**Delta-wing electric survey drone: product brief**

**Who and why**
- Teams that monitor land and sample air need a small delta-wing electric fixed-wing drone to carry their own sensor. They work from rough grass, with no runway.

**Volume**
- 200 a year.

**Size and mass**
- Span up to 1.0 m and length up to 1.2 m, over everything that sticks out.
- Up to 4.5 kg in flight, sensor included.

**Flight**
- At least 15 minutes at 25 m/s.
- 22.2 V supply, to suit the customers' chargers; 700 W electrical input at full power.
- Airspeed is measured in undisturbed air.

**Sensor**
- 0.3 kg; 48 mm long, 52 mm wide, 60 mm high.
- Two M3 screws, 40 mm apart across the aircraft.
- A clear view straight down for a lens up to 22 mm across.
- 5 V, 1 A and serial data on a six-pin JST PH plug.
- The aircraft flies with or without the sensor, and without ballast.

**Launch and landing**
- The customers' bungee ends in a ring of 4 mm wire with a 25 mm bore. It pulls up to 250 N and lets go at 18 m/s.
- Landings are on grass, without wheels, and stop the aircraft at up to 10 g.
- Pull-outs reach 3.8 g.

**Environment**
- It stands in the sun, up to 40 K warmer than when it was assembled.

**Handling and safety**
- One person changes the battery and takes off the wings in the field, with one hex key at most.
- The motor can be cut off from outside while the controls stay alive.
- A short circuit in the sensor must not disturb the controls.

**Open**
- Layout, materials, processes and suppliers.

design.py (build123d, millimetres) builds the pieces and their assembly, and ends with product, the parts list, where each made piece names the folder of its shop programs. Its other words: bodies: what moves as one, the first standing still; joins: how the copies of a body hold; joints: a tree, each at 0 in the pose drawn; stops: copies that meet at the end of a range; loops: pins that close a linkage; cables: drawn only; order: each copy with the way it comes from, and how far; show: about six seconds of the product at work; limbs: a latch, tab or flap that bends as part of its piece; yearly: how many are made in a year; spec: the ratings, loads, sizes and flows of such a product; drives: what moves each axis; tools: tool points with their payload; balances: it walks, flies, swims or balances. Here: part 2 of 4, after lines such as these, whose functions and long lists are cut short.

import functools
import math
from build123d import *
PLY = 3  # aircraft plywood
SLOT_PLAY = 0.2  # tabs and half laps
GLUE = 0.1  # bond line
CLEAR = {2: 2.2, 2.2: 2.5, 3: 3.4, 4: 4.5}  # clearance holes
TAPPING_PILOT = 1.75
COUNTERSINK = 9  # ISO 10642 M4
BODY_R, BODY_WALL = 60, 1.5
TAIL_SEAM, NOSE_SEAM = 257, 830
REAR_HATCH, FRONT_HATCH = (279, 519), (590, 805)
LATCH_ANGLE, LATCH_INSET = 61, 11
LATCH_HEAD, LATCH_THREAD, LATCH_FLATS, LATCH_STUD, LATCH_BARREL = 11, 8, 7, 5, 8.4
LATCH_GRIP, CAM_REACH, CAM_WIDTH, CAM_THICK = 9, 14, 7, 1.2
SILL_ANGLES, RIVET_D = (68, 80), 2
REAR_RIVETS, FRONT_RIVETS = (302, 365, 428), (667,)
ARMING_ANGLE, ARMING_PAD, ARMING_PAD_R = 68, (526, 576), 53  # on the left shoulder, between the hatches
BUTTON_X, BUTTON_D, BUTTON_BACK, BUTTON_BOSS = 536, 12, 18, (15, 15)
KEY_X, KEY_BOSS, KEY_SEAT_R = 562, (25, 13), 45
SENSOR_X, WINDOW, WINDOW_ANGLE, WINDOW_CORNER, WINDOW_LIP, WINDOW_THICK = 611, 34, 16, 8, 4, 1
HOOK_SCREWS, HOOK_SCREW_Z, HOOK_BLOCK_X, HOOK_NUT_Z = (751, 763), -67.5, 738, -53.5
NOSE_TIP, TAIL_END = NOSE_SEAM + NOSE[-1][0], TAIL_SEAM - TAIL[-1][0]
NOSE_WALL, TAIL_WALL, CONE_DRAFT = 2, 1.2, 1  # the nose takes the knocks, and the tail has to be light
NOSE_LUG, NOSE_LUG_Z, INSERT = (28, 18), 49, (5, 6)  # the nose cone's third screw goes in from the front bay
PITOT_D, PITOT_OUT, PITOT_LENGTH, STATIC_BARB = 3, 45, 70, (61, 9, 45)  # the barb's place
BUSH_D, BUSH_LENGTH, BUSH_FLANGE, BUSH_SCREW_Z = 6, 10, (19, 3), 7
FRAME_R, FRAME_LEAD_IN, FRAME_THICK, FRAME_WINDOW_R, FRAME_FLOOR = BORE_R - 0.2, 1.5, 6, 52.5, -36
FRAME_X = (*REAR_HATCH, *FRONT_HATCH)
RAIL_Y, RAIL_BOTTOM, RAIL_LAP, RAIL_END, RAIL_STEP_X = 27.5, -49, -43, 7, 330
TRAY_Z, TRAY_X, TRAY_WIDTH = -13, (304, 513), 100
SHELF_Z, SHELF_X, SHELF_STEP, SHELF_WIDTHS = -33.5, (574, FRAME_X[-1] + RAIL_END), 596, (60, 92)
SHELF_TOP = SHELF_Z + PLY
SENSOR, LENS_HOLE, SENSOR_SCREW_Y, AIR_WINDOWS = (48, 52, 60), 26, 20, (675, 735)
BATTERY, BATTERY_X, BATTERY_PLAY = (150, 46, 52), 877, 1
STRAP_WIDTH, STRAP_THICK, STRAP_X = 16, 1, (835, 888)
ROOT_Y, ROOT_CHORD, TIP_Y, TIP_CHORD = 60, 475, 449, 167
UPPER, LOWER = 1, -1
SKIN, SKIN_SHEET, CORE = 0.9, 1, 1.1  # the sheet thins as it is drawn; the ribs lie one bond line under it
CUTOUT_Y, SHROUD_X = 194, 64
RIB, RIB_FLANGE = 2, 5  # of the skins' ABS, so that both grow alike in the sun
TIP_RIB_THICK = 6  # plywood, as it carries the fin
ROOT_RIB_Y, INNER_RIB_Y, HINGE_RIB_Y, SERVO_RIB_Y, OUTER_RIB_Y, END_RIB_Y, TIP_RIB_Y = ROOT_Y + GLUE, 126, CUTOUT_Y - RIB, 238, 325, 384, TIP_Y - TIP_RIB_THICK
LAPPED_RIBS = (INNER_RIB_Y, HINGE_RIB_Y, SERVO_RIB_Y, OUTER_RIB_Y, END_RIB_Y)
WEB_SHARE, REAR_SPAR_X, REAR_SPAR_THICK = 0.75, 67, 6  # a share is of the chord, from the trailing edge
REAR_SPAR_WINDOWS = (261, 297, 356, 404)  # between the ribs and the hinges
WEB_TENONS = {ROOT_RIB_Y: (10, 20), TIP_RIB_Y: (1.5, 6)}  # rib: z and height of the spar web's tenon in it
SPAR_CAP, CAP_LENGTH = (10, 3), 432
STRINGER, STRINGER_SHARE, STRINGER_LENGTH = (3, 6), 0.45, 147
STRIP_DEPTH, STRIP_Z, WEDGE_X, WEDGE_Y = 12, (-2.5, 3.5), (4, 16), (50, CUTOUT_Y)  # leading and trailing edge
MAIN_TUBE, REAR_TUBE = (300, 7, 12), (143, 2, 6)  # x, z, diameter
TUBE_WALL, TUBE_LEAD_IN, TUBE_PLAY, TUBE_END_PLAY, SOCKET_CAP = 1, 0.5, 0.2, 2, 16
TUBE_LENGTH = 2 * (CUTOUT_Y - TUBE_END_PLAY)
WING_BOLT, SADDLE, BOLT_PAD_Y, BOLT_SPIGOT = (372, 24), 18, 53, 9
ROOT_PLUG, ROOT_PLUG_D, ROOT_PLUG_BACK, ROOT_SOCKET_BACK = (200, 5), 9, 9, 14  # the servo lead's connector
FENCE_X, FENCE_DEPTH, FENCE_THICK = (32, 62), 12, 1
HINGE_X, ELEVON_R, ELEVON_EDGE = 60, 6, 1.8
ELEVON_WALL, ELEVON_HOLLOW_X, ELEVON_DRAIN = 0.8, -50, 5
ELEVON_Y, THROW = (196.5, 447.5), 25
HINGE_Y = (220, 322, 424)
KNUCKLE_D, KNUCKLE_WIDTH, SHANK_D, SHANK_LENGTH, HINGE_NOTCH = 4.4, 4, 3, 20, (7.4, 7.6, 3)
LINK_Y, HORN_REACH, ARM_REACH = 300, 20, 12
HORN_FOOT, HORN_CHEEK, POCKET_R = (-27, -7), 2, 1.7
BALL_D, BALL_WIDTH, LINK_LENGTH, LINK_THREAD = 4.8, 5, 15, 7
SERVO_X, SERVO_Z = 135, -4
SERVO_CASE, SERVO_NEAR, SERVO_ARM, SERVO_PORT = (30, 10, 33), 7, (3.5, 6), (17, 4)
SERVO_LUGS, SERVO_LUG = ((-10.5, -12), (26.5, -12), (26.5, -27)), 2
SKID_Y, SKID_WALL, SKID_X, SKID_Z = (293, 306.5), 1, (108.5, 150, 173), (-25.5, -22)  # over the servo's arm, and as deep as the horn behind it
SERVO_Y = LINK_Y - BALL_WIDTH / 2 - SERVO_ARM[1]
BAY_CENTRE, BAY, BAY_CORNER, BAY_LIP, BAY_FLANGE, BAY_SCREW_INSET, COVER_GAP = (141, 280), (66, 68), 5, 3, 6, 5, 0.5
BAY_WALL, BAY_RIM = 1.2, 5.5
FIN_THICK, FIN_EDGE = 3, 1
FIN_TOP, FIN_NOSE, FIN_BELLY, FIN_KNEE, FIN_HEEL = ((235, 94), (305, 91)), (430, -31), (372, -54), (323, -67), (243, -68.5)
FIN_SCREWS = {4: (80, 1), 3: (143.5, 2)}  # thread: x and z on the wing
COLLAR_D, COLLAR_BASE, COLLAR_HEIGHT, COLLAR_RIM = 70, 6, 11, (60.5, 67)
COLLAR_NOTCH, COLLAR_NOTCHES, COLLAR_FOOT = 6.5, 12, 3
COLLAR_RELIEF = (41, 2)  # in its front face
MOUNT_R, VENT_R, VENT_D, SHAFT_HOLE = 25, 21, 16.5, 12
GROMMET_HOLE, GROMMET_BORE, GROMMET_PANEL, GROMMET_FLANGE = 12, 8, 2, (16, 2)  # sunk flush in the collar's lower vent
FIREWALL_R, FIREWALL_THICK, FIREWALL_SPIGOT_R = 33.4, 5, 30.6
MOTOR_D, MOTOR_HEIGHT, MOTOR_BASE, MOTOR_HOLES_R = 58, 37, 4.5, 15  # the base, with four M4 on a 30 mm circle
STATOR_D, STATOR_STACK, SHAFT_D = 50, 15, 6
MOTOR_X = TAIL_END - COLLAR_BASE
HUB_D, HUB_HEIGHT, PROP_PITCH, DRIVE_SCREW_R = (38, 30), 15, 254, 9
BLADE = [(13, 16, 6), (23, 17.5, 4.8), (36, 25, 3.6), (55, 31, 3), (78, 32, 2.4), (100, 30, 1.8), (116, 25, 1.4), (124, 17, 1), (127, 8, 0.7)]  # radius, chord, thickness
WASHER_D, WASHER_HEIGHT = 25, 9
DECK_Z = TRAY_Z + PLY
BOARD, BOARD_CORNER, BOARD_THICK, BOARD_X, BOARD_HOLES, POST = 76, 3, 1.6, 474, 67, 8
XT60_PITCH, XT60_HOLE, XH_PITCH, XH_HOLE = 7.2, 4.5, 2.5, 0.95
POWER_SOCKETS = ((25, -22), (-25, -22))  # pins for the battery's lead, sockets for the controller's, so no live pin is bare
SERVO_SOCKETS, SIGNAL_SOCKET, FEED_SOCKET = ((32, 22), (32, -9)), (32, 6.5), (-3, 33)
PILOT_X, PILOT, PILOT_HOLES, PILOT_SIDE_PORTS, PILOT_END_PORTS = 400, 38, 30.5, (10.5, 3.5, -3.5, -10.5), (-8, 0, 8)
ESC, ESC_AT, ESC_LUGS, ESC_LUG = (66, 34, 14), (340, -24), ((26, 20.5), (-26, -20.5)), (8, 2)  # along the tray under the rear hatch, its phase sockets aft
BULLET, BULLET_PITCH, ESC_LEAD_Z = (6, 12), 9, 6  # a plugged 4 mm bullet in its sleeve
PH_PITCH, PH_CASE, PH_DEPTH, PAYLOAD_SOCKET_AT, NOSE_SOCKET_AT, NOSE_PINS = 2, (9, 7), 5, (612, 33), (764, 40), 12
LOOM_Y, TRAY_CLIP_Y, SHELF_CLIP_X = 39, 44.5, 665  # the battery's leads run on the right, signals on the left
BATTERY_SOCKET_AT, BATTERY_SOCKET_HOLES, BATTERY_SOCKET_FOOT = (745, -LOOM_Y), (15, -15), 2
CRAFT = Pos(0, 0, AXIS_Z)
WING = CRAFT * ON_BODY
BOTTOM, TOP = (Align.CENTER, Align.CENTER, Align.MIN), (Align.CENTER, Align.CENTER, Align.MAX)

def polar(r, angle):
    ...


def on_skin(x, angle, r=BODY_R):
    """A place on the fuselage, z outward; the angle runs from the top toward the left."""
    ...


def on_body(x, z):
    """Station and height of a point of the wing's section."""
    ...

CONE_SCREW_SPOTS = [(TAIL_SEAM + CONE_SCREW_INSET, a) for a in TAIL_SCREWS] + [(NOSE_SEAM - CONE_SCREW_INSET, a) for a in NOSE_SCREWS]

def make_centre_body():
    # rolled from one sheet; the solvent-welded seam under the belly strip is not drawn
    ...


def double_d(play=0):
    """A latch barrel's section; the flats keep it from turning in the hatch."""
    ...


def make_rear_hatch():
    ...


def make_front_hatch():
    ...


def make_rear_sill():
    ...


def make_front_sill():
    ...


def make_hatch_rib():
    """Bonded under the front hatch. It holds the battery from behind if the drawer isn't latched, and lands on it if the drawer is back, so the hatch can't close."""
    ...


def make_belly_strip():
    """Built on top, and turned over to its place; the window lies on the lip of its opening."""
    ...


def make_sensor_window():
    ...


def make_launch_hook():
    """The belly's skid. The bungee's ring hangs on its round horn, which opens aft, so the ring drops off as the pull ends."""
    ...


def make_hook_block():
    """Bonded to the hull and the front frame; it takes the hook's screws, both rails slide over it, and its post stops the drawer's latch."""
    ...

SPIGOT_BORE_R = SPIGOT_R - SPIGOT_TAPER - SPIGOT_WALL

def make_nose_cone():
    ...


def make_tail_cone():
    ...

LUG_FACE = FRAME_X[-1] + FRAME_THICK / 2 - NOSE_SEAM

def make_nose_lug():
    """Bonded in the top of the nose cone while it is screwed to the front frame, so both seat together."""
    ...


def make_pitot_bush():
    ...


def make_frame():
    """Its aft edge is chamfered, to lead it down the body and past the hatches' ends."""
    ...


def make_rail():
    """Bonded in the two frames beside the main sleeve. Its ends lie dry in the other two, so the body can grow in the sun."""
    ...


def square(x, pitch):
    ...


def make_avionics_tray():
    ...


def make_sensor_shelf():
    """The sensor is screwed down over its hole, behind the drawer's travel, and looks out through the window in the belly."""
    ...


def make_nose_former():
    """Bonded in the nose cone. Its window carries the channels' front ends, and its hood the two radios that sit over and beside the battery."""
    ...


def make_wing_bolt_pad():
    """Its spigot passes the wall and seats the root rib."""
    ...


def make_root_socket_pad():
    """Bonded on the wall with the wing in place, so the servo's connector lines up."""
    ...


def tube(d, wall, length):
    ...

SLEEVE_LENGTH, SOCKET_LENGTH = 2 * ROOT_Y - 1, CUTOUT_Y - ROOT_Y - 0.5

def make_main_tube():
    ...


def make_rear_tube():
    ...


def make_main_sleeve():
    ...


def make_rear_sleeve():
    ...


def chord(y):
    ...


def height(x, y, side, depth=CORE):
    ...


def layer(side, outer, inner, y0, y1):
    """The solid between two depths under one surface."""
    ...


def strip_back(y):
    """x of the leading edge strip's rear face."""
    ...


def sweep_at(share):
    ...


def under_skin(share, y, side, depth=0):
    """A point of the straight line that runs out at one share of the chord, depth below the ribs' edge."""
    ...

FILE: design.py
def batten_place(share, ribs, side, size):
    """The middle of a straight batten between two ribs, x along it and its outer face under the skin."""
    start, end, middle = (under_skin(share, y, side) for y in (*ribs, sum(ribs) / 2))
    along = (end - start).normalized()
    normal = (under_skin(share + 0.01, middle.Y, side) - under_skin(share - 0.01, middle.Y, side)).cross(along).normalized()
    return Location(Plane((start + end) / 2 - normal * side * size[1] / 2, along, normal))


def batten(size, length):
    with BuildPart() as strip:
        Box(length, *size)
    return strip.part


def make_spar_cap():
    """One on each edge of the web, from the root rib to the tip rib."""
    return batten(SPAR_CAP, CAP_LENGTH)


def make_stringer():
    """Halves the upper skin's panel over the servo, which a landing on the fins compresses."""
    return batten(STRINGER, STRINGER_LENGTH)


def slot_across(width, share, thick):
    """The slot in a plate of that thickness for something of that width, which crosses it at the sweep of that share of the chord."""
    sweep = math.radians(sweep_at(share))
    return (width + SLOT_PLAY) / math.cos(sweep) + thick * math.tan(sweep)


def rib_outline(y, tail, nose):
    """The room between the skins at y."""
    places = [tail + (nose - tail) * math.sin(math.pi * k / 32) for k in range(17)]
    with BuildSketch() as outline:
        with BuildLine():
            upper, lower = (Spline(*[(x, height(x, y, side)) for x in places]) for side in (UPPER, LOWER))
            Line(upper @ 0, lower @ 0)
            Line(upper @ 1, lower @ 1)
        make_face()
    return outline.sketch


def lap_level(y):
    """Half way up the spar web, where its slots and the ribs' meet."""
    return sum(under_skin(WEB_SHARE, y, side).Z for side in (UPPER, LOWER)) / 2


def rib(y, tail, windows=(), holes=(), thick=RIB):
    """y: its inboard face; windows: the x of each round lightening hole; holes: x, z, diameter."""
    lap = min(thick, PLY)
    middle, outer, back, web_slot = y + lap / 2, y + thick, strip_back(y + lap) - GLUE, slot_across(PLY, WEB_SHARE, lap)
    notches = [(WEB_SHARE, side, SPAR_CAP) for side in (UPPER, LOWER) if y in LAPPED_RIBS]
    notches += [(STRINGER_SHARE, UPPER, STRINGER)] if HINGE_RIB_Y <= y <= OUTER_RIB_Y else []
    with BuildPart() as plate:
        with BuildSketch(Plane.XZ):
            add(rib_outline(outer, tail, chord(outer) - 3 if y == TIP_RIB_Y else back + 4))
            if y != TIP_RIB_Y:
                with Locations((back, sum(STRIP_Z) / 2)):
                    Rectangle(STRIP_DEPTH, STRIP_Z[1] - STRIP_Z[0] + SLOT_PLAY, align=(Align.MIN, Align.CENTER), mode=Mode.SUBTRACT)
            for x in windows:
                top, bottom = (height(x, outer, side) for side in (UPPER, LOWER))
                with Locations((x, (top + bottom) / 2)):
                    Circle(round(top - bottom) / 2 - RIB_FLANGE, mode=Mode.SUBTRACT)
            for x, z, d in holes:
                with Locations((x, z)):
                    Circle(d / 2, mode=Mode.SUBTRACT)
            for share, side, (width, depth) in notches:
                edge = under_skin(share, middle, side)
                with Locations((edge.X, edge.Z)):
                    Rectangle(slot_across(width, share, lap) + depth / 8, 2 * depth + 0.8, mode=Mode.SUBTRACT)
            if y in WEB_TENONS:
                with Locations((WEB_SHARE * chord(middle), WEB_TENONS[y][0])):
                    Rectangle(web_slot, WEB_TENONS[y][1] + SLOT_PLAY, mode=Mode.SUBTRACT)
            else:
                with Locations((WEB_SHARE * chord(middle), lap_level(middle))):
                    Rectangle(web_slot, BODY_R, align=(Align.CENTER, Align.MAX), mode=Mode.SUBTRACT)
        extrude(amount=thick / 2, both=True)
    return plate.part


SOCKET_HOLES = [(x, z, d + 2 * TUBE_WALL + 2 * GLUE) for x, z, d in (MAIN_TUBE, REAR_TUBE)]
RIB_TAIL, SHORT_RIB_TAIL = WEDGE_X[1] + GLUE, REAR_SPAR_X + REAR_SPAR_THICK + GLUE
WEB_SWEEP = sweep_at(WEB_SHARE)
WEB_SLANT = PLY / 2 * math.sin(math.radians(WEB_SWEEP)) + 0.05
WEB_Y = (ROOT_RIB_Y + RIB + WEB_SLANT, TIP_RIB_Y - WEB_SLANT)


def make_root_rib():
    return rib(ROOT_RIB_Y, RIB_TAIL, (103, 122, 172, 226, 267, 401, 437), [*SOCKET_HOLES, (*WING_BOLT, CLEAR[4]), (*ROOT_PLUG, ROOT_PLUG_D + 2 * GLUE)])


def make_inner_rib():
    return rib(INNER_RIB_Y, RIB_TAIL, (103, 122, 166, 197, 232, 269, 347, 381), SOCKET_HOLES)


def make_hinge_rib():
    return rib(HINGE_RIB_Y, RIB_TAIL, (103, 122, 198, 231, 329), SOCKET_HOLES)


def make_servo_rib():
    """The servo's frame is bonded between this rib and the outer one, and its lead passes the low hole."""
    return rib(SERVO_RIB_Y, SHORT_RIB_TAIL, (103, 122, 182, 214, 280), [(SERVO_X + SERVO_PORT[0], SERVO_Z + 3, 10)])


def make_outer_rib():
    return rib(OUTER_RIB_Y, SHORT_RIB_TAIL, (98, 144, 170, 226))


def make_end_rib():
    return rib(END_RIB_Y, SHORT_RIB_TAIL, (96, 116, 137, 186))


def tip_rib_blank():
    return rib(TIP_RIB_Y, REAR_SPAR_X, thick=TIP_RIB_THICK)


def make_tip_rib():
    with BuildPart() as plate:
        add(tip_rib_blank())
        for d, at in FIN_SCREWS.items():
            with Locations(Plane.XZ * Pos(*at)):
                Hole(CLEAR[d] / 2)
    return plate.part


def along_web(y):
    return (y - WEB_Y[0]) / math.cos(math.radians(WEB_SWEEP))


def make_spar_web():
    """One piece from root to tip, half-lapped into the ribs; the main socket runs through it, so that spar and tube overlap."""
    x, z, d = SOCKET_HOLES[0]
    sweep = math.radians(WEB_SWEEP)
    crossing_y = ROOT_Y + (WEB_SHARE * ROOT_CHORD - x) / math.tan(sweep)
    with BuildPart() as web:
        with BuildSketch(Plane.XZ):
            corners = zip((*WEB_Y, *WEB_Y[::-1]), (LOWER, LOWER, UPPER, UPPER))
            Polygon(*[(along_web(y), under_skin(WEB_SHARE, y, side, SPAR_CAP[1] + GLUE).Z) for y, side in corners], align=None)
            for y, (level, tall), length in zip(WEB_Y, WEB_TENONS.values(), (RIB, PLY)):
                with Locations((along_web(y), level)):
                    Rectangle(2 * length / math.cos(sweep), tall)
            with Locations(*[(along_web(y + RIB / 2), lap_level(y + RIB / 2)) for y in LAPPED_RIBS]):
                Rectangle(slot_across(RIB, WEB_SHARE, PLY), BODY_R, align=(Align.CENTER, Align.MIN), mode=Mode.SUBTRACT)
            with Locations((along_web(crossing_y), z)):
                Rectangle(PLY / math.tan(sweep), d, mode=Mode.SUBTRACT)
                with GridLocations(PLY / math.tan(sweep), 0, 2, 1):
                    Ellipse(d / 2 / math.sin(sweep), d / 2, mode=Mode.SUBTRACT)
            with Locations(*[(along_web(y), lap_level(y)) for y in (95, 282)]):
                SlotOverall(34, 10, mode=Mode.SUBTRACT)
        extrude(amount=PLY / 2, both=True)
    return web.part


def rear_spar_blank():
    start, end = CUTOUT_Y + GLUE, TIP_RIB_Y - GLUE
    spans = [start + (end - start) * k / 6 for k in range(7)]
    with BuildPart() as spar:
        with BuildSketch(Plane.XZ):
            with BuildLine():
                upper, lower = (Spline(*[(y - CUTOUT_Y, height(REAR_SPAR_X, y, side)) for y in spans]) for side in (UPPER, LOWER))
                Line(upper @ 0, lower @ 0)
                Line(upper @ 1, lower @ 1)
            make_face()
            with Locations(*[(y - CUTOUT_Y, 0.6) for y in REAR_SPAR_WINDOWS]):
                SlotOverall(28, 6, mode=Mode.SUBTRACT)
        extrude(amount=REAR_SPAR_THICK / 2, both=True)
    return spar.part


def make_rear_spar():
    with BuildPart() as spar:
        add(rear_spar_blank())
        with Locations(*[Plane.XZ * Pos(y - CUTOUT_Y, 0) for y in HINGE_Y]):
            Hole(SHANK_D / 2 + GLUE)
    return spar.part


def make_socket_cap():
    with BuildPart() as cap:
        Cylinder(SOCKET_CAP / 2, PLY, align=BOTTOM)
    return cap.part


def make_elevon_fence():
    """Closes the inboard end of the elevon's cut-out."""
    x0, x1 = FENCE_X
    with BuildPart() as fence:
        with BuildSketch(Plane.XZ) as outline:
            Polygon((x0, -FENCE_DEPTH), (x1, -FENCE_DEPTH), (x1, height(x1, CUTOUT_Y, UPPER, 0)), (x0, height(x0, CUTOUT_Y, UPPER, 0)), align=None)
            fillet(outline.vertices().group_by(Axis.Y)[0], 2)
        extrude(amount=FENCE_THICK / 2, both=True)
    return fence.part


def fin_outline():
    with BuildSketch() as outline:
        with BuildLine():
            Polyline(FIN_KNEE, FIN_HEEL, *FIN_TOP, FIN_NOSE)
            ThreePointArc(FIN_NOSE, FIN_BELLY, FIN_KNEE)
        make_face()
        for corner, radius in ((FIN_HEEL, 2), (FIN_TOP[0], 1.5), (FIN_TOP[1], 12), (FIN_NOSE, 3), (FIN_KNEE, 40)):
            fillet(outline.vertices().sort_by_distance(corner)[0], radius)
    return outline.sketch


def make_fin():
    with BuildPart() as fin:
        extrude(Plane.XZ * fin_outline(), amount=FIN_THICK / 2, both=True)
        fillet(fin.faces().filter_by(Axis.Y).edges(), FIN_EDGE)
        with BuildSketch(Plane.XZ):
            for d, at in FIN_SCREWS.items():
                with Locations(on_body(*at)):
                    Circle(CLEAR[d] / 2)
        extrude(amount=FIN_THICK, both=True, mode=Mode.SUBTRACT)
    return fin.part


# ---------------------------------------------------------------- elevon and its drive

FLANK = math.asin(ELEVON_R / math.hypot(HINGE_X, ELEVON_EDGE / 2)) - math.atan2(ELEVON_EDGE / 2, HINGE_X)
HORN_WIDTH = BALL_WIDTH + 2 * HORN_CHEEK


def elevon_section(wall, tail):
    """A round nose and two straight flanks, wall inside the outline and ending at tail."""
    r = ELEVON_R - wall
    x, z = -r * math.sin(FLANK), r * math.cos(FLANK)
    edge = z - (x - tail) * math.tan(FLANK)
    with BuildSketch() as section:
        with BuildLine():
            ThreePointArc((x, z), (r, 0), (x, -z))
            Polyline((x, -z), (tail, -edge), (tail, edge), (x, z))
        make_face()
    return section.sketch


@functools.cache
def make_left_elevon():
    """Built on the hinge line, which is Y; hollow, to keep weight off the tail, and solid round the hinges and the horn."""
    span, root = ELEVON_Y[1] - ELEVON_Y[0], Plane.XZ.offset(-ELEVON_Y[0])
    with BuildPart() as hollow:
        extrude(root.offset(-ELEVON_WALL) * elevon_section(ELEVON_WALL, ELEVON_HOLLOW_X), amount=2 * ELEVON_WALL - span)
        with BuildSketch():
            with Locations(*[(ELEVON_R, y) for y in HINGE_Y]):
                Rectangle(ELEVON_R + SHANK_LENGTH + 2, HINGE_NOTCH[0] + 2, align=(Align.MAX, Align.CENTER))
            with Locations((sum(HORN_FOOT) / 2, LINK_Y)):
                Rectangle(HORN_FOOT[1] - HORN_FOOT[0] + 2.5, HORN_WIDTH + 2.5)
        extrude(amount=ELEVON_R, both=True, mode=Mode.SUBTRACT)
    with BuildPart() as elevon:
        extrude(root * elevon_section(0, -HINGE_X), amount=-span)
        add(hollow.part, mode=Mode.SUBTRACT)
        with BuildSketch(*[Plane.XZ.offset(-y) for y in ELEVON_Y]), Locations((0, 0), (-4 * ELEVON_DRAIN, 0)):
            Circle(ELEVON_DRAIN / 2)  # the powder leaves here
        extrude(amount=2 * ELEVON_WALL, both=True, mode=Mode.SUBTRACT)
        with BuildSketch(Plane.YZ.offset(-HINGE_NOTCH[2])), Locations(*[(y, 0) for y in HINGE_Y]):
            RectangleRounded(*HINGE_NOTCH[:2], POCKET_R)
        extrude(amount=2 * ELEVON_R, mode=Mode.SUBTRACT)
        with BuildSketch(Plane.YZ), Locations(*[(y, 0) for y in HINGE_Y]):
            Circle(SHANK_D / 2 + GLUE)
        extrude(amount=-SHANK_LENGTH - 1, mode=Mode.SUBTRACT)
        with BuildSketch(), Locations((sum(HORN_FOOT) / 2, LINK_Y)):
            RectangleRounded(HORN_FOOT[1] - HORN_FOOT[0] + 2 * GLUE, HORN_WIDTH + 2 * GLUE, POCKET_R)
        extrude(amount=-ELEVON_R, mode=Mode.SUBTRACT)
    return elevon.part


def make_right_elevon():
    return mirror(make_left_elevon(), Plane.XZ)


def make_horn():
    """Two cheeks on a foot; the bolt lies square under the hinge line."""
    x0, x1 = HORN_FOOT
    foot, eye = ELEVON_R, 4
    with BuildPart() as horn:
        with BuildSketch(Plane.XY.offset(-GLUE)), Locations(((x0 + x1) / 2, 0)):
            RectangleRounded(x1 - x0, HORN_WIDTH, POCKET_R)
        extrude(amount=-foot)
        with BuildSketch(Plane.XZ.offset(BALL_WIDTH / 2), Plane.XZ.offset(-HORN_WIDTH / 2)):
            with BuildLine():
                Polyline((x0 + 2, 1 - foot), (x1 - 2, 1 - foot))
                CenterArc((0, -HORN_REACH), eye, 0, 360)
            make_hull()
            with Locations((0, -HORN_REACH)):
                Circle(CLEAR[2] / 2, mode=Mode.SUBTRACT)
        extrude(amount=HORN_CHEEK)
    return horn.part


def horn_eye(droop):
    x, z = polar(HORN_REACH, droop - 90)
    return Vector(HINGE_X + x, LINK_Y, z)


def arm_eye(swing):
    x, z = polar(ARM_REACH, swing - 90)
    return Vector(SERVO_X + x, LINK_Y, SERVO_Z + z)


ROD_CENTRES = (arm_eye(0) - horn_eye(0)).length
ROD_LENGTH = 2 * round((ROD_CENTRES - 2 * (LINK_LENGTH - LINK_THREAD) - 2) / 2)


def arm_swing(droop):
    """The servo arm's angle forward of plumb for that droop of the elevon."""
    to_horn = horn_eye(droop) - Vector(SERVO_X, LINK_Y, SERVO_Z)
    spread = math.acos((to_horn.length ** 2 + ARM_REACH ** 2 - ROD_CENTRES ** 2) / (2 * to_horn.length * ARM_REACH))
    return math.degrees(math.atan2(to_horn.X, -to_horn.Z) + spread)


BAY_SCREWS = [(BAY_CENTRE[0] + i * (BAY[0] / 2 - BAY_SCREW_INSET), BAY_CENTRE[1] + k * (BAY[1] / 2 - BAY_SCREW_INSET)) for i in (1, -1) for k in (1, -1)]
BAY_SEAT = [height(x, y, LOWER, 0) - 0.2 for x, y in BAY_SCREWS]
LUG_HOLES = [(SERVO_X + x, SERVO_Y + y) for x, y in SERVO_LUGS]


def bay_layer(outer, inner):
    return layer(LOWER, outer, inner, BAY_CENTRE[1] - BAY[1], BAY_CENTRE[1] + BAY[1])


@functools.cache
def make_left_servo_frame():
    """Bonded inside the lower skin, and by its rim to both ribs, between which it bridges; its lip carries the cover."""
    inboard_y, outboard_y = SERVO_RIB_Y + RIB + GLUE, OUTER_RIB_Y - GLUE
    centre, size = (BAY_CENTRE[0], (inboard_y + outboard_y) / 2), (BAY[0] + 2 * BAY_FLANGE, outboard_y - inboard_y)
    with BuildPart() as pocket:
        with BuildSketch(), Locations(centre):
            RectangleRounded(size[0] - 2 * BAY_WALL, size[1] - 2 * BAY_WALL, BAY_CORNER - BAY_WALL)
        extrude(amount=-BODY_R)
        add(bay_layer(CORE + BAY_WALL, CORE + BAY_RIM + 1), mode=Mode.INTERSECT)
    with BuildPart() as frame:
        with BuildSketch():
            with Locations(centre):
                RectangleRounded(*size, BAY_CORNER)
            with Locations(BAY_CENTRE):
                RectangleRounded(BAY[0] - 2 * BAY_LIP, BAY[1] - 2 * BAY_LIP, BAY_CORNER, mode=Mode.SUBTRACT)
            with Locations(*BAY_SCREWS):
                Circle(4)
        extrude(amount=-BODY_R)
        add(bay_layer(CORE, CORE + BAY_RIM), mode=Mode.INTERSECT)
        add(pocket.part, mode=Mode.SUBTRACT)
        for (x, y), seat in zip(BAY_SCREWS, BAY_SEAT):
            with Locations((x, y, height(x, y, LOWER) + 0.6)):
                Cylinder(3, 5.5, align=BOTTOM)
                Cylinder(TAPPING_PILOT / 2, 14, mode=Mode.SUBTRACT)
    return frame.part


@functools.cache
def make_left_servo_cover():
    """Flush with the lower skin; the servo is screwed to its three posts, and a skid, open aft, lifts the ground and grass past the arm, rod and horn."""
    (tail, knee, nose), (y0, y1) = SKID_X, SKID_Y
    with BuildPart() as cover:
        with BuildSketch():
            with Locations(BAY_CENTRE):
                RectangleRounded(BAY[0] - 2 * COVER_GAP, BAY[1] - 2 * COVER_GAP, BAY_CORNER - COVER_GAP)
        extrude(amount=-BODY_R)
        add(bay_layer(0, CORE), mode=Mode.INTERSECT)
        with BuildSketch(Plane.XZ.offset(-y0)):
            Polygon((tail, SKID_Z[0]), (knee, SKID_Z[1]), *[(x, height(x, y0, LOWER, CORE * 0.9)) for x in (nose, knee, tail)], align=None)
        extrude(amount=y0 - y1)
        with BuildSketch(Plane.XZ.offset(-y0 - SKID_WALL)):
            Polygon((tail, SKID_Z[0] + SKID_WALL), (knee, SKID_Z[1] + SKID_WALL), (nose - 6, height(nose, y0, LOWER, 0)), (nose - 6, 0), (tail, 0), align=None)
        extrude(amount=y0 - y1 + 2 * SKID_WALL, mode=Mode.SUBTRACT)
        for (x, y), seat in zip(BAY_SCREWS, BAY_SEAT):
            with Locations((x, y, seat)):
                Cylinder(2.8, 0.8, align=BOTTOM)
                Cylinder(CLEAR[2.2] / 2, 6, mode=Mode.SUBTRACT)
        for x, y in LUG_HOLES:
            with Locations((x, y, SERVO_Z - SERVO_LUG / 2)):
                Cylinder(2.8, SERVO_Z - SERVO_LUG / 2 - height(x, y, LOWER, CORE / 2), align=TOP)
                Cylinder(TAPPING_PILOT / 2, 10, align=TOP, mode=Mode.SUBTRACT)  # right through, so the powder falls out
    return cover.part


def make_right_servo_frame():
    return mirror(make_left_servo_frame(), Plane.XZ)


def make_right_servo_cover():
    return mirror(make_left_servo_cover(), Plane.XZ)


def make_servo_case():
    length, thick, tall = SERVO_CASE
    with BuildPart() as case:
        with BuildSketch(), Locations((length / 2 - SERVO_NEAR, 0)):
            RectangleRounded(length, thick, 1.5)
        extrude(amount=-tall)
        Cylinder(4.5, 1.5, align=BOTTOM)  # ball bearing of the output
        with BuildSketch(Plane.XZ), Locations(*SERVO_LUGS):
            RectangleRounded(8, 7, 2)
            Circle(CLEAR[2.2] / 2, mode=Mode.SUBTRACT)
        extrude(amount=SERVO_LUG / 2, both=True)
        Cylinder(2.55, 8, mode=Mode.SUBTRACT)
        with Locations((SERVO_PORT[0], 0, -tall)):
            Box(4, 7, SERVO_PORT[1], align=TOP)  # the lead's plug
    return case.part


def make_servo_output():
    """The 25-tooth spline of 5 mm with its arm and screw."""
    with BuildPart() as output:
        with Locations((0, 0, -4)):
            Cylinder(2.5, 4 + SERVO_ARM[1], align=BOTTOM)
        with BuildSketch(Plane.XY.offset(SERVO_ARM[0])):
            Circle(4)
            with Locations((ARM_REACH / 2, 0)):
                SlotCenterToCenter(ARM_REACH, 5.5)
            with Locations((ARM_REACH, 0)):
                Circle(1, mode=Mode.SUBTRACT)  # M2
        extrude(amount=SERVO_ARM[1] - SERVO_ARM[0])
        with Locations((0, 0, SERVO_ARM[1])):
            Cylinder(2.3, 1.4, align=BOTTOM)
    return output.part


def make_link_ball():
    with BuildPart() as ball:
        Sphere(BALL_D / 2)
        Cylinder(1.7, BALL_WIDTH)
        Hole(1.03)
    return ball.part


def make_link_housing():
    with BuildPart() as link:
        Cylinder(3.6, 2.8)
        with BuildSketch(Plane.YZ.offset(4.5)):
            Circle(2)
        extrude(amount=LINK_LENGTH - 4.5)
        Box(6, 3.6, 2.8, align=(Align.MIN, Align.CENTER, Align.CENTER))
        Sphere(BALL_D / 2 + 0.04, mode=Mode.SUBTRACT)
        with BuildSketch(Plane.YZ.offset(LINK_LENGTH)):
            Circle(1)  # M2
        extrude(amount=-LINK_THREAD, mode=Mode.SUBTRACT)
    return link.part


def hinge_shank():
    with BuildPart() as shank:
        with BuildSketch():
            Polygon((2.4, 0), (2.4, 1), (6, 1), (6.6, SHANK_D / 2), (SHANK_LENGTH - 1.5, SHANK_D / 2), (SHANK_LENGTH, 0.8), (SHANK_LENGTH, 0), align=None)
        revolve(axis=Axis.X)
    return shank.part


def make_hinge_fork(slack=0):
    with BuildPart() as fork:
        with BuildSketch(Plane.XZ):
            Circle(KNUCKLE_D / 2)
            Rectangle(3.6, 2.2, align=(Align.MIN, Align.CENTER))
        extrude(amount=(KNUCKLE_WIDTH + slack) / 2, both=True)
        Cylinder(KNUCKLE_D / 2 + 0.15, 1.7 + slack, rotation=(90, 0, 0), mode=Mode.SUBTRACT)
        Cylinder(0.5, KNUCKLE_WIDTH + slack, rotation=(90, 0, 0))  # steel pin
        add(hinge_shank())
    return fork.part


def make_hinge_eye():
    with BuildPart() as eye:
        with BuildSketch(Plane.XZ):
            Circle(KNUCKLE_D / 2)
            Rectangle(3.6, 1.6, align=(Align.MIN, Align.CENTER))
            Circle(0.54, mode=Mode.SUBTRACT)
        extrude(amount=0.75, both=True)
        add(hinge_shank())
    return eye.part


# ---------------------------------------------------------------- propeller drive

def make_firewall():
    """Its spigot fills the tail cone's end, so the collar's screws clamp laminate and no ABS."""
    with BuildPart() as firewall:
        Cylinder(FIREWALL_R, FIREWALL_THICK - TAIL_WALL, align=BOTTOM)
        Cylinder(FIREWALL_SPIGOT_R, FIREWALL_THICK, align=BOTTOM)
        Hole(SHAFT_HOLE / 2)
        with PolarLocations(MOUNT_R, 4, 45):
            Hole(CLEAR[4] / 2)
        with PolarLocations(VENT_R, 4):
            Hole(VENT_D / 2)
    return firewall.part


def make_grommet():
    with BuildPart() as grommet:
        with Locations((0, 0, 0), (0, 0, -GROMMET_PANEL - GROMMET_FLANGE[1])):
            Cylinder(GROMMET_FLANGE[0] / 2, GROMMET_FLANGE[1], align=BOTTOM)
        fillet(grommet.edges().filter_by(GeomType.CIRCLE), 0.8)
        Cylinder(GROMMET_HOLE / 2, GROMMET_PANEL, align=TOP)
        Hole(GROMMET_BORE / 2)
    return grommet.part


def make_motor_collar():
    """The motor stands in it; the cooling air leaves through the notches of its rim."""
    with BuildPart() as collar:
        Cylinder(COLLAR_D / 2, COLLAR_FOOT, align=BOTTOM)
        Cylinder(COLLAR_RIM[1] / 2, COLLAR_HEIGHT, align=BOTTOM)
        with Locations((0, 0, COLLAR_BASE)):
            Cylinder(COLLAR_RIM[0] / 2, COLLAR_HEIGHT, align=BOTTOM, mode=Mode.SUBTRACT)
        with BuildSketch(Plane.XY.offset(COLLAR_FOOT + 1)), PolarLocations(COLLAR_D / 2, COLLAR_NOTCHES):
            SlotCenterToCenter(COLLAR_D - COLLAR_RIM[0] + 1, COLLAR_NOTCH)
        extrude(amount=COLLAR_HEIGHT, mode=Mode.SUBTRACT)
        Hole(SHAFT_HOLE / 2)
        with PolarLocations(VENT_R, 3, -90, 270):
            Hole(VENT_D / 2)
        with Locations(Pos(-VENT_R, 0, COLLAR_BASE), Pos(-VENT_R, 0, 0) * Rot(180, 0, 0)):
            CounterBoreHole(GROMMET_HOLE / 2, VENT_D / 2, GROMMET_FLANGE[1])
        with PolarLocations(MOUNT_R, 4, 45):
            Hole(2)  # M4
        Cylinder(COLLAR_RELIEF[0] / 2, COLLAR_RELIEF[1], align=BOTTOM, mode=Mode.SUBTRACT)
        with Locations(Pos(0, 0, COLLAR_RELIEF[1]) * Rot(180, 0, 0)), PolarLocations(MOTOR_HOLES_R, 4, 45):
            CounterSinkHole(CLEAR[4] / 2, COUNTERSINK / 2, counter_sink_angle=90)
    return collar.part


BEARING_TUBE_R, BEARING, STACK_Z = 9, (13, 5), 11  # 686 bearings


def make_motor_base():
    with BuildPart() as base:
        with BuildSketch():
            Circle(MOTOR_HOLES_R - 2)
            with PolarLocations(MOTOR_HOLES_R, 4, 45):
                SlotCenterToCenter(9, 9)
                Circle(2, mode=Mode.SUBTRACT)  # M4
        extrude(amount=MOTOR_BASE)
        Cylinder(BEARING_TUBE_R, STACK_Z + STATOR_STACK, align=BOTTOM)
        Hole(BEARING[0] / 2 - 1)
        with Locations((0, 0, 0), (0, 0, STACK_Z + STATOR_STACK - BEARING[1])):
            Cylinder(BEARING[0] / 2, BEARING[1], align=BOTTOM, mode=Mode.SUBTRACT)
    return base.part


def make_motor_bearing():
    return tube(BEARING[0], (BEARING[0] - SHAFT_D) / 2 - 0.03, BEARING[1])


def make_motor_windings():
    with BuildPart() as stator:
        with BuildSketch(Plane.XY.offset(STACK_Z)):
            Circle(STATOR_D / 2)
            Circle(STATOR_D / 2 - 1.5, mode=Mode.SUBTRACT)
            with PolarLocations(STATOR_D / 2, 12, 15):
                Rectangle(5, 2.5, mode=Mode.SUBTRACT)
            with PolarLocations(STATOR_D / 2 - 7, 12):
                Rectangle(12, 3)
            Circle(14)
            Circle(BEARING_TUBE_R, mode=Mode.SUBTRACT)
        extrude(amount=STATOR_STACK)
        with BuildSketch(Plane.XY.offset(STACK_Z - 2.5)), PolarLocations(STATOR_D / 2 - 6.2, 12):
            RectangleRounded(8, 7, 1.5)  # coils
        extrude(amount=STATOR_STACK + 5)
    return stator.part

def make_motor_bell():
    r, rim, shoulder, hub = MOTOR_D / 2, MOTOR_BASE + 1, MOTOR_HEIGHT - 6, DRIVE_SCREW_R + 3.5
    with BuildPart() as bell:
        with BuildSketch(Plane.XZ):
            Polygon((0, 0), (SHAFT_D / 2, 0), (SHAFT_D / 2, STACK_Z + STATOR_STACK + 0.05), (4, STACK_Z + STATOR_STACK + 0.05), (4, shoulder - 1.5), (hub, shoulder - 1.5), (hub, MOTOR_HEIGHT - 3.5), (r - 6, MOTOR_HEIGHT - 3.5),
                    (r - 1.5, shoulder - 0.5), (r - 1.5, rim), (r, rim), (r, shoulder), (r - 5, MOTOR_HEIGHT - 1), (HUB_D[0] / 2, MOTOR_HEIGHT - 1), (HUB_D[0] / 2, MOTOR_HEIGHT),
                    (SHAFT_D / 2, MOTOR_HEIGHT), (SHAFT_D / 2, MOTOR_X - 0.5), (SHAFT_D / 2 - 0.5, MOTOR_X), (0, MOTOR_X), align=None)
        revolve(axis=Axis.Z)
        with BuildSketch(Plane.XY.offset(STACK_Z)), PolarLocations(r - 2.4, 14):
            Rectangle(2.4, 9)  # magnets
        extrude(amount=STATOR_STACK)
        with BuildSketch(Plane.XY.offset(shoulder + 0.8)), PolarLocations(r - 6, 8, 22.5):
            SlotOverall(11, 5, rotation=90)  # cooling windows
        extrude(amount=6, mode=Mode.SUBTRACT)
        with Locations((0, 0, MOTOR_HEIGHT)), PolarLocations(DRIVE_SCREW_R, 2):
            Cylinder(1.5, 7, align=TOP, mode=Mode.SUBTRACT)  # M3
    return bell.part


def blade_section(radius, width, thick):
    """The trailing edges lie in one plane."""
    angle = min(math.degrees(math.atan2(PROP_PITCH, 2 * math.pi * radius)), 55)
    middle = HUB_HEIGHT - 0.4 - polar(width / 2, angle)[1]
    with BuildSketch(Plane.XZ.offset(-radius)) as section:
        with Locations(Pos(0, middle) * Rot(0, 0, angle)):
            Ellipse(width / 2, thick / 2)
    return section.sketch


def make_propeller():
    with BuildPart() as blade:
        loft([blade_section(*row) for row in BLADE])
    with BuildPart() as propeller:
        Cone(HUB_D[0] / 2, HUB_D[1] / 2, HUB_HEIGHT, align=BOTTOM)
        with PolarLocations(0, 2):
            add(blade.part)
        Hole(SHAFT_D / 2 + 0.03)
        with PolarLocations(DRIVE_SCREW_R, 2):
            Hole(1.55)
    return propeller.part


def make_propeller_washer():
    with BuildPart() as washer:
        Cylinder(WASHER_D / 2, WASHER_HEIGHT, align=BOTTOM)
        chamfer(washer.edges().sort_by(Axis.Z)[-1], 0.5)
        Hole(SHAFT_D / 2 + 0.1)
        with PolarLocations(DRIVE_SCREW_R, 2):
            Hole(CLEAR[3] / 2)
    return washer.part


# ---------------------------------------------------------------- electrics

def socket_pins(at, count, pitch):
    return [(at[0], at[1] + (k - (count - 1) / 2) * pitch) for k in range(count)]


FEED_PINS = [(FEED_SOCKET[0] + k * XH_PITCH / 2, FEED_SOCKET[1]) for k in (-1, 1)]


def make_power_board():
    with BuildPart() as board:
        with BuildSketch():
            RectangleRounded(BOARD, BOARD, BOARD_CORNER)
            with Locations(*square(0, BOARD_HOLES)):
                Circle(1.6, mode=Mode.SUBTRACT)
            with Locations(*[p for at in POWER_SOCKETS for p in socket_pins(at, 2, XT60_PITCH)]):
                Circle(XT60_HOLE / 2, mode=Mode.SUBTRACT)
            with Locations(*[p for at in SERVO_SOCKETS for p in socket_pins(at, 3, XH_PITCH)], *socket_pins(SIGNAL_SOCKET, 6, XH_PITCH), *FEED_PINS):
                Circle(XH_HOLE / 2, mode=Mode.SUBTRACT)
        extrude(amount=BOARD_THICK)
    return board.part


def xt60_outline(inset=0):
    """The XT60's shroud, keyed by two cut corners at its negative pole."""
    with BuildSketch() as outline:
        Rectangle(8.2 - 2 * inset, 15.7 - 2 * inset)
        chamfer(outline.vertices().group_by(Axis.Y)[-1], 2.6 - inset / 2)
    return outline.sketch


def xt60(male, on_board=False):
    """One half of the pair, its mating end up; the male half's pins stand in a shroud."""
    with BuildPart() as half:
        if male:
            extrude(xt60_outline(), amount=16)
            extrude(Pos(0, 0, 9) * xt60_outline(0.8), amount=7, mode=Mode.SUBTRACT)
        else:
            extrude(xt60_outline(), amount=8)
            extrude(Pos(0, 0, 8) * xt60_outline(0.85), amount=7)
        if on_board:
            with Locations(*socket_pins((0, 0), 2, XT60_PITCH)):
                Cylinder(XT60_HOLE / 2 - 0.1, 4, align=TOP)
    return half.part


def make_battery_socket():
    """An XT60 that stands upright on a foot; its leads leave aft."""
    with BuildPart() as socket:
        with BuildSketch():
            RectangleRounded(38, 8.2, 1)
            with Locations(*[(x, 0) for x in BATTERY_SOCKET_HOLES]):
                Circle(CLEAR[3] / 2, mode=Mode.SUBTRACT)
        extrude(amount=BATTERY_SOCKET_FOOT)
        add(Pos(0, 0, BATTERY_SOCKET_FOOT) * Rot(0, 0, 90) * xt60(male=True))
    return socket.part


def make_arming_key():
    """An XT60 with its two pins bridged, and an eye to pull it by."""
    with BuildPart() as key:
        add(xt60(male=True))
        with BuildSketch(Plane.YZ):
            SlotOverall(14, 12)
            with Locations((0, -2.2)):
                Circle(2, mode=Mode.SUBTRACT)
        extrude(amount=1.5, both=True)
    return key.part


def root_connector_nose(play=0):
    """The round nose, keyed by a flat."""
    with BuildSketch() as nose:
        Circle(3.2 + play)
        with Locations((2.6 + play, 0)):
            Rectangle(2, 8, align=(Align.MIN, Align.CENTER), mode=Mode.SUBTRACT)
    return nose.sketch


def make_root_plug():
    """In the root rib; z points inboard. It mates as the wing slides home."""
    with BuildPart() as plug:
        Cylinder(ROOT_PLUG_D / 2, ROOT_PLUG_BACK, align=TOP)
        with Locations((0, 0, -RIB)):
            Cylinder(ROOT_PLUG_D / 2 + 1.5, 1.5, align=TOP)
        extrude(root_connector_nose(), amount=5)
        extrude(plug.faces().sort_by(Axis.Z)[-1], amount=2, taper=20)  # lead-in
    return plug.part


def make_root_socket():
    with BuildPart() as socket:
        Cylinder(ROOT_PLUG_D / 2, ROOT_SOCKET_BACK, align=BOTTOM)
        extrude(root_connector_nose(0.1), amount=7.5, mode=Mode.SUBTRACT)
    return socket.part


def xh_socket(count):
    """JST XH, upright."""
    with BuildPart() as socket:
        Box(5.75, (count + 1) * XH_PITCH - 0.1, 7, align=BOTTOM)
        with Locations((0, 0, 2)):
            Box(4.2, count * XH_PITCH + 0.9, 5, align=BOTTOM, mode=Mode.SUBTRACT)
        with Locations((2.5, 0, 3)):
            Box(2, 1.6, 4, align=BOTTOM, mode=Mode.SUBTRACT)  # keyway
        with Locations(*socket_pins((0, 0), count, XH_PITCH)):
            Cylinder(XH_HOLE / 2 - 0.07, 3.4, align=TOP)
    return socket.part


def xh_plug(count):
    with BuildPart() as plug:
        Box(4.1, count * XH_PITCH + 0.8, 7.7, align=BOTTOM)
        with Locations((2.3, 0, 1.2)):
            Box(0.9, 1.4, 6.5, align=BOTTOM)  # key
    return plug.part


def module(size, corner=2, ports=()):
    """A bought electronic unit in its case; ports: the place, width and way of each plugged side socket."""
    with BuildPart() as unit:
        with BuildSketch():
            RectangleRounded(*size[:2], corner)
        extrude(amount=size[2])
        chamfer(unit.edges().group_by(Axis.Z)[-1], 0.8)
        for x, y, width, way in ports:
            with Locations(Pos(x, y, size[2] / 2) * Rot(0, 0, way)):
                Box(6, width, 4)
    return unit.part


def make_autopilot():
    half = PILOT / 2
    with BuildPart() as pilot:
        ports = [(x, half, 6, 90) for x in PILOT_SIDE_PORTS] + [(half, y, 6, 0) for y in PILOT_END_PORTS] + [(-half, PILOT_END_PORTS[-1], 6, 0)]
        add(module((PILOT, PILOT, 10), 3, ports))
        with Locations((0, 0, 10)), Locations(*square(0, PILOT_HOLES)):  # 30.5 mm autopilot pattern
            CounterBoreHole(1.6, 3.1, 7)
    return pilot.part


def make_motor_controller():
    with BuildPart() as controller:
        add(module(ESC))
        with Locations((0, 0, ESC[2])), GridLocations(0, 4, 1, 7):
            Box(ESC[0], 2, 4, align=TOP, mode=Mode.SUBTRACT)  # cooling fins, along the flow
        with BuildSketch(), Locations(*ESC_LUGS):
            RectangleRounded(ESC_LUG[0], ESC_LUG[0] + 1, 2)
            Circle(CLEAR[3] / 2, mode=Mode.SUBTRACT)
        extrude(amount=ESC_LUG[1])
        with BuildSketch(Plane.YZ.offset(-ESC[0] / 2)), Locations((0, ESC_LEAD_Z)), GridLocations(BULLET_PITCH, 0, 3, 1):
            Circle(BULLET[0] / 2)
        extrude(amount=-BULLET[1])
    return controller.part


def make_arming_switch():
    """A 12 mm panel push button; z = 0 is the panel's front."""
    with BuildPart() as switch:
        Cylinder(BUTTON_D / 2 + 1, 1.5, align=BOTTOM)
        chamfer(switch.edges().sort_by(Axis.Z)[-1], 0.8)
        Cylinder(4.5, 1.8, align=BOTTOM)
        Cylinder(BUTTON_D / 2, 12, align=TOP)
        Cylinder(BUTTON_D / 2 - 1, BUTTON_BACK, align=TOP)
    return switch.part


def ph_section(count, play=0):
    """A JST PH plug along X, with its key."""
    with BuildSketch() as section:
        Rectangle((count + 1) * PH_PITCH - 0.2 + 2 * play, 4.4 + 2 * play)
        Rectangle(count + 2 * play, 3 + play, align=(Align.CENTER, Align.MIN))
    return section.sketch


def ph_socket(count):
    """JST PH, upright in a case that sticks on."""
    with BuildPart() as socket:
        add(module(((count + 3) * PH_PITCH, *PH_CASE), 1))
        extrude(Pos(0, 0, PH_CASE[1]) * ph_section(count, 0.04), amount=-PH_DEPTH, mode=Mode.SUBTRACT)
    return socket.part


def make_nose_plug():
    """The nose's three leads end in it; it passes the front frame beside the battery."""
    with BuildPart() as plug:
        extrude(ph_section(NOSE_PINS), amount=PH_CASE[1] + 1)
    return plug.part


def make_airspeed_sensor():
    with BuildPart() as sensor:
        add(module((18, 16, 8), 1))
        with Locations(*[(9, y, 5) for y in (2.2, -2.2)]):
            Cylinder(1.1, 6, rotation=(0, 90, 0))  # hose barbs
    return sensor.part


def make_pitot_probe():
    with BuildPart() as probe:
        Cylinder(PITOT_D / 2, PITOT_LENGTH, align=TOP)
        chamfer(probe.edges().sort_by(Axis.Z)[-1], 0.5)
        with Locations((0, 0, -PITOT_OUT - BUSH_LENGTH - BUSH_FLANGE[1])):
            Cylinder(3, 7, align=TOP)  # static chamber
        with Locations((0, 0, -STATIC_BARB[0])):
            Cylinder(1.1, STATIC_BARB[1], rotation=(180 - STATIC_BARB[2], 0, 0), align=BOTTOM)
        Hole(0.75)
    return probe.part


def make_cable_clip():
    # drawn as a closed loop; one side springs open for the leads
    with BuildPart() as clip:
        Box(14, 13.6, 1.2, align=BOTTOM)
        Box(5, 13.6, 7, align=BOTTOM)
        with Locations((0, 0, 1.2)):
            Box(5, 11.2, 4.8, align=BOTTOM, mode=Mode.SUBTRACT)
    return clip.part


def make_battery():
    with BuildPart() as pack:
        Box(*BATTERY, align=BOTTOM)
        fillet(pack.edges(), 2.5)
    return pack.part


def strap(width, tall):
    """A hook-and-loop strap round a unit and the plywood under it."""
    with BuildPart() as loop:
        with BuildSketch(Plane.YZ), Locations((0, (tall - PLY) / 2)):
            RectangleRounded(width + 2 * STRAP_THICK, tall + PLY + 2 * STRAP_THICK, STRAP_THICK)
            Rectangle(width, tall + PLY, mode=Mode.SUBTRACT)
        extrude(amount=STRAP_WIDTH / 2, both=True)
    return loop.part


# ---------------------------------------------------------------- latches and standard parts

def make_latch_barrel():
    with BuildPart() as barrel:
        Cylinder(LATCH_HEAD / 2, 1, align=BOTTOM)
        chamfer(barrel.edges().sort_by(Axis.Z)[-1], 0.6)
        extrude(double_d(), amount=-LATCH_BARREL)
        with Locations((0, 0, 1)):
            CounterBoreHole(LATCH_STUD / 2 + 0.05, 3.25, 1)
    return barrel.part


def make_latch_stud():
    with BuildPart() as stud:
        Cylinder(3.1, 0.8, align=BOTTOM)
        Cylinder(LATCH_STUD / 2, LATCH_GRIP, align=TOP)
        with Locations((0, 0, -LATCH_GRIP)):
            Box(3, 3, CAM_THICK, align=TOP)
        with BuildSketch(Plane.XY.offset(0.8)):
            RegularPolygon(1.25, 6, major_radius=False)
        extrude(amount=-2.5, mode=Mode.SUBTRACT)
    return stud.part


def make_latch_cam():
    """With the screw that holds it on the stud's square."""
    with BuildPart() as cam:
        with BuildSketch():
            with Locations(((CAM_REACH - CAM_WIDTH / 2) / 2, 0)):
                SlotCenterToCenter(CAM_REACH - CAM_WIDTH / 2, CAM_WIDTH)
            Rectangle(3, 3, mode=Mode.SUBTRACT)
        extrude(amount=-CAM_THICK)
        chamfer(cam.faces().sort_by(Axis.Z)[-1].outer_wire().edges(), 0.5)  # rides in under the frame
        with Locations((0, 0, -CAM_THICK)):
            Cylinder(2.7, 1.4, align=TOP)
    return cam.part


def hexagon(flats, tall, bore):
    with BuildPart() as body:
        with BuildSketch():
            RegularPolygon(flats / 2, 6, major_radius=False)
            Circle(bore / 2, mode=Mode.SUBTRACT)
        extrude(amount=tall)
    return body.part


def lock_nut(d, flats, body, tall):
    with BuildPart() as nut:
        add(hexagon(flats, body, d))
        with Locations((0, 0, body)):
            Cone(0.47 * flats, 0.4 * flats, tall - body, align=BOTTOM)
        Hole(d / 2)
    return nut.part


ANCHOR = {3: (12, 7, 4), 4: (12, 8, 5)}  # thread: base length and width, height


def anchor_nut(d):
    length, width, tall = ANCHOR[d]
    with BuildPart() as nut:
        with BuildSketch():
            RectangleRounded(length, width, 2)
        extrude(amount=0.8)
        Cylinder(d / 2 + 1, tall, align=BOTTOM)
        Hole(d / 2)
    return nut.part


HEADS = {  # head diameter and height, key
    ("ISO4762", 2): (3.8, 2, 1.5), ("ISO4762", 3): (5.5, 3, 2.5), ("ISO4762", 4): (7, 4, 3), ("ISO7380", 3): (5.7, 1.65, 2),
    ("ISO7380", 4): (7.6, 2.2, 2.5), ("ISO10642", 4): (8.96, 2.48, 2.5), ("TAPPING", 2.2): (4.2, 1.8, 1.3)}


@functools.cache
def screw(standard, d, length):
    head, tall, key = HEADS[standard, d]
    r, top = head / 2, 0 if standard == "ISO10642" else tall
    point = (0.2, 0.8 * d) if standard == "TAPPING" else (0.38 * d, 0.12 * d)
    with BuildPart() as part:
        with BuildSketch(Plane.XZ):
            with BuildLine():
                Polyline((0, top), (0, -length), (point[0], -length), (d / 2, point[1] - length))
                if standard == "ISO10642":
                    Polyline((d / 2, point[1] - length), (d / 2, -tall), (r, 0), (0, 0))
                elif standard == "ISO4762":
                    Polyline((d / 2, point[1] - length), (d / 2, 0), (r, 0), (r, 0.9 * tall), (r - 0.1 * tall, tall), (0, tall))
                else:
                    Polyline((d / 2, point[1] - length), (d / 2, 0), (r, 0), (r, 0.15 * tall))
                    RadiusArc((r, 0.15 * tall), (0.45 * r, tall), -r)
                    Line((0.45 * r, tall), (0, tall))
            make_face()
        revolve(axis=Axis.Z)
        with BuildSketch(Plane.XY.offset(top)):
            RegularPolygon(key / 2, 6, major_radius=False)
        extrude(amount=-0.6 * tall, mode=Mode.SUBTRACT)
    return part.part


def thumb_screw(length):
    """The high form: a knurled disc on a collar."""
    with BuildPart() as part:
        with Locations((0, 0, 6)):
            Cylinder(8, 3.5, align=BOTTOM)
        chamfer(part.edges().filter_by(GeomType.CIRCLE), 0.4)
        with Locations((0, 0, 6)), PolarLocations(8, 24):
            Box(0.7, 0.7, 3.5, rotation=(0, 0, 45), align=BOTTOM, mode=Mode.SUBTRACT)  # knurl
        Cylinder(4, 6, align=BOTTOM)
        Cylinder(2, length, align=TOP)
    return part.part


def rod(d, length):
    with BuildPart() as part:
        Cylinder(d / 2, length, align=TOP)
    return part.part


def make_standoff():
    flats = 5.5
    with BuildPart() as standoff:
        Cylinder(0.59 * flats, POST, align=BOTTOM)
        chamfer(standoff.edges().filter_by(GeomType.CIRCLE), 0.08 * flats)
        with BuildSketch():
            RegularPolygon(flats / 2, 6, major_radius=False, rotation=30)
        extrude(amount=POST, mode=Mode.INTERSECT)
        Hole(1.5)  # M3
    return standoff.part


def make_insert():
    with BuildPart() as insert:
        Cylinder(INSERT[0] / 2, INSERT[1], align=TOP)
        Hole(2)  # M4
    return insert.part


RIVET_GRIP = 3.2


def make_rivet():
    with BuildPart() as rivet:
        with BuildSketch(Plane.XZ):
            with BuildLine():
                RadiusArc((1.75, 0), (0, 1.2), -1.9)
                Line((0, 1.2), (0, -RIVET_GRIP - 1.2))
                RadiusArc((0, -RIVET_GRIP - 1.2), (1.75, -RIVET_GRIP), -1.9)
                Polyline((1.75, -RIVET_GRIP), (RIVET_D / 2, -RIVET_GRIP), (RIVET_D / 2, 0), (1.75, 0))
            make_face()
        revolve(axis=Axis.Z)
    return rivet.part


# ---------------------------------------------------------------- places

def facing(origin, z_dir, x_dir):
    return Location(Plane(origin, x_dir, z_dir))


def twin(place):
    """The same place on the other side of the aircraft."""
    plane = Plane(place)
    return facing(*(Vector(v.X, -v.Y, v.Z) for v in (plane.origin, plane.z_dir, plane.x_dir)))


def pair(*places):
    """The left places, then the right ones."""
    return [*places, *map(twin, places)]


def aft(x):
    """On the thrust line, z aft and x up."""
    return CRAFT * facing((x, 0, 0), (-1, 0, 0), (0, 0, 1))


def ahead(x):
    return CRAFT * facing((x, 0, 0), (1, 0, 0), (0, 0, 1))


def across(x):
    """A frame's place: x to the left and y up."""
    return CRAFT * Location(Plane.YZ.offset(x))


def outboard(x, y, z):
    return WING * facing((x, y, z), (0, 1, 0), (1, 0, 0))


def inboard(x, y, z):
    return WING * facing((x, y, z), (0, -1, 0), (1, 0, 0))


def at_root(x, z):
    """On the root rib's face, z inboard and x up."""
    station, level = on_body(x, z)
    return CRAFT * facing((station, ROOT_RIB_Y, level), (0, -1, 0), (0, 0, 1))


def ring(radius, count, start=0):
    return [Pos(*polar(radius, start + 360 * k / count)) for k in range(count)]


FLIP, PLUGGED = Rot(180, 0, 0), Rot(0, 180, 0)
SWING = arm_swing(THROW)
ELEVON = WING * Pos(HINGE_X, 0, 0) * Rot(0, -THROW, 0)
SERVO = outboard(SERVO_X, SERVO_Y, SERVO_Z)
ARM = WING * facing((SERVO_X, SERVO_Y, SERVO_Z), (0, 1, 0), arm_eye(SWING) - Vector(SERVO_X, LINK_Y, SERVO_Z))
ROD_WAY = (horn_eye(THROW) - arm_eye(SWING)).normalized()
ARM_LINK, HORN_LINK = WING * facing(arm_eye(SWING), (0, 1, 0), ROD_WAY), WING * facing(horn_eye(THROW), (0, 1, 0), -ROD_WAY)
LATCHES = [CRAFT * on_skin(x + way * LATCH_INSET, side * LATCH_ANGLE) * Rot(0, 0, 90 + 90 * way)
           for ends in (REAR_HATCH, FRONT_HATCH) for x, way in zip(ends, (1, -1)) for side in (1, -1)]
CONE_SCREWS = [CRAFT * on_skin(*spot) for spot in CONE_SCREW_SPOTS]
LUG = aft(NOSE_SEAM + LUG_FACE) * Pos(NOSE_LUG_Z, 0, 0)
RIVETS = pair(*[CRAFT * on_skin(x, sum(SILL_ANGLES) / 2) for x in REAR_RIVETS + FRONT_RIVETS])
BOARD_TOP = CRAFT * Pos(BOARD_X, 0, DECK_Z + POST + BOARD_THICK)
POSTS = [CRAFT * Pos(*at, DECK_Z) for at in square(BOARD_X, BOARD_HOLES) + square(PILOT_X, PILOT_HOLES)]
BATTERY_SOCKET = CRAFT * Pos(*BATTERY_SOCKET_AT, SHELF_TOP)
SOCKET_SCREWS = [BATTERY_SOCKET * Pos(x, 0, BATTERY_SOCKET_FOOT) for x in BATTERY_SOCKET_HOLES]
SENSOR_SCREWS = pair(CRAFT * Pos(SENSOR_X, SENSOR_SCREW_Y, SHELF_TOP))
CLIPS = [*pair(CRAFT * Pos(SHELF_CLIP_X, LOOM_Y, SHELF_TOP)), *pair(CRAFT * Pos(BOARD_X + 16, TRAY_CLIP_Y, DECK_Z))]
CONTROLLER = CRAFT * Pos(*ESC_AT, DECK_Z)
CONTROLLER_SCREWS = [CONTROLLER * Pos(*at, ESC_LUG[1]) for at in ESC_LUGS]
ARMING = CRAFT * on_skin(0, ARMING_ANGLE, 0)
KEY_SOCKET = ARMING * Pos(KEY_X, 0, KEY_SEAT_R) * Rot(0, 0, 90)
SPAR_CAPS = [WING * batten_place(WEB_SHARE, WEB_Y, side, SPAR_CAP) for side in (UPPER, LOWER)]

if __name__ == "__main__":
    def copies(piece, places):
        return [place * piece for place in places]

    assembly = Compound(children=[
        CRAFT * Pos(TAIL_SEAM, 0, 0) * make_centre_body(),  # Centre body-1
        CRAFT * FLIP * make_belly_strip(),  # Belly strip-1
        CRAFT * FLIP * make_sensor_window(),  # Sensor window-1
        CRAFT * make_launch_hook(),  # Launch hook-1
        CRAFT * make_hook_block(),  # Hook block-1
        *copies(screw("ISO10642", 4, 20), [CRAFT * Pos(x, 0, HOOK_SCREW_Z) * FLIP for x in HOOK_SCREWS]),  # Hook screw
        *copies(anchor_nut(4), [CRAFT * Pos(x, 0, HOOK_NUT_Z) * Rot(0, 0, 90) for x in HOOK_SCREWS]),  # Hook nut
        *copies(make_frame(), map(across, FRAME_X)),  # Frame
        *copies(make_rail(), pair(CRAFT * Pos(0, RAIL_Y, 0))),  # Rail
        CRAFT * Pos(0, 0, TRAY_Z) * make_avionics_tray(),  # Avionics tray-1
        CRAFT * Pos(0, 0, SHELF_Z) * make_sensor_shelf(),  # Sensor shelf-1
        *copies(make_rear_sill(), pair(CRAFT * on_skin(sum(REAR_HATCH) / 2, sum(SILL_ANGLES) / 2, 0))),  # Rear sill
        *copies(make_front_sill(), pair(CRAFT * on_skin(sum(FRONT_HATCH) / 2, sum(SILL_ANGLES) / 2, 0))),  # Front sill
        *copies(make_rivet(), RIVETS),  # Sill rivet
        outboard(MAIN_TUBE[0], -SLEEVE_LENGTH / 2, MAIN_TUBE[1]) * make_main_sleeve(),  # Main sleeve-1
        outboard(REAR_TUBE[0], -SLEEVE_LENGTH / 2, REAR_TUBE[1]) * make_rear_sleeve(),  # Rear sleeve-1
        outboard(MAIN_TUBE[0], -TUBE_LENGTH / 2, MAIN_TUBE[1]) * make_main_tube(),  # Main tube-1
        outboard(REAR_TUBE[0], -TUBE_LENGTH / 2, REAR_TUBE[1]) * make_rear_tube(),  # Rear tube-1
        *copies(make_wing_bolt_pad(), pair(at_root(*WING_BOLT))),  # Wing bolt pad
        *copies(make_root_socket_pad(), pair(at_root(*ROOT_PLUG))),  # Root socket pad
        *copies(make_root_socket(), pair(at_root(*ROOT_PLUG))),  # Root socket
        *copies(make_root_plug(), pair(at_root(*ROOT_PLUG))),  # Root plug
        *copies(thumb_screw(16), pair(inboard(WING_BOLT[0], BOLT_PAD_Y, WING_BOLT[1]))),  # Wing thumb screw

        CRAFT * Pos(sum(REAR_HATCH) / 2, 0, 0) * make_rear_hatch(),  # Rear hatch-1
        CRAFT * Pos(sum(FRONT_HATCH) / 2, 0, 0) * make_front_hatch(),  # Front hatch-1
        CRAFT * make_hatch_rib(),  # Hatch rib-1
        *copies(make_latch_barrel(), LATCHES),  # Latch barrel
        *copies(make_latch_stud(), LATCHES),  # Latch stud
        *copies(hexagon(10, 2, LATCH_THREAD), [p * Pos(0, 0, -BODY_WALL - 2.22) for p in LATCHES]),  # Latch nut
        *copies(make_latch_cam(), [p * Pos(0, 0, -LATCH_GRIP) for p in LATCHES]),  # Latch cam

        CRAFT * Pos(NOSE_SEAM, 0, 0) * make_nose_cone(),  # Nose cone-1
        CRAFT * Pos(TAIL_SEAM, 0, 0) * Rot(0, 0, 180) * make_tail_cone(),  # Tail cone-1
        *copies(screw("ISO7380", 3, 8), CONE_SCREWS),  # Cone screw
        *copies(anchor_nut(3), [p * Pos(0, 0, SPIGOT_BORE_R - BODY_R - 0.35) * FLIP for p in CONE_SCREWS]),  # Cone nut
        CRAFT * Pos(NOSE_SEAM, 0, 0) * make_nose_lug(),  # Nose lug-1
        LUG * make_insert(),  # Lug insert-1
        LUG * Pos(0, 0, FRAME_THICK) * screw("ISO7380", 4, 12),  # Lug screw-1
        CRAFT * make_nose_former(),  # Nose former-1
        ahead(NOSE_TIP - BUSH_LENGTH) * make_pitot_bush(),  # Pitot bush-1
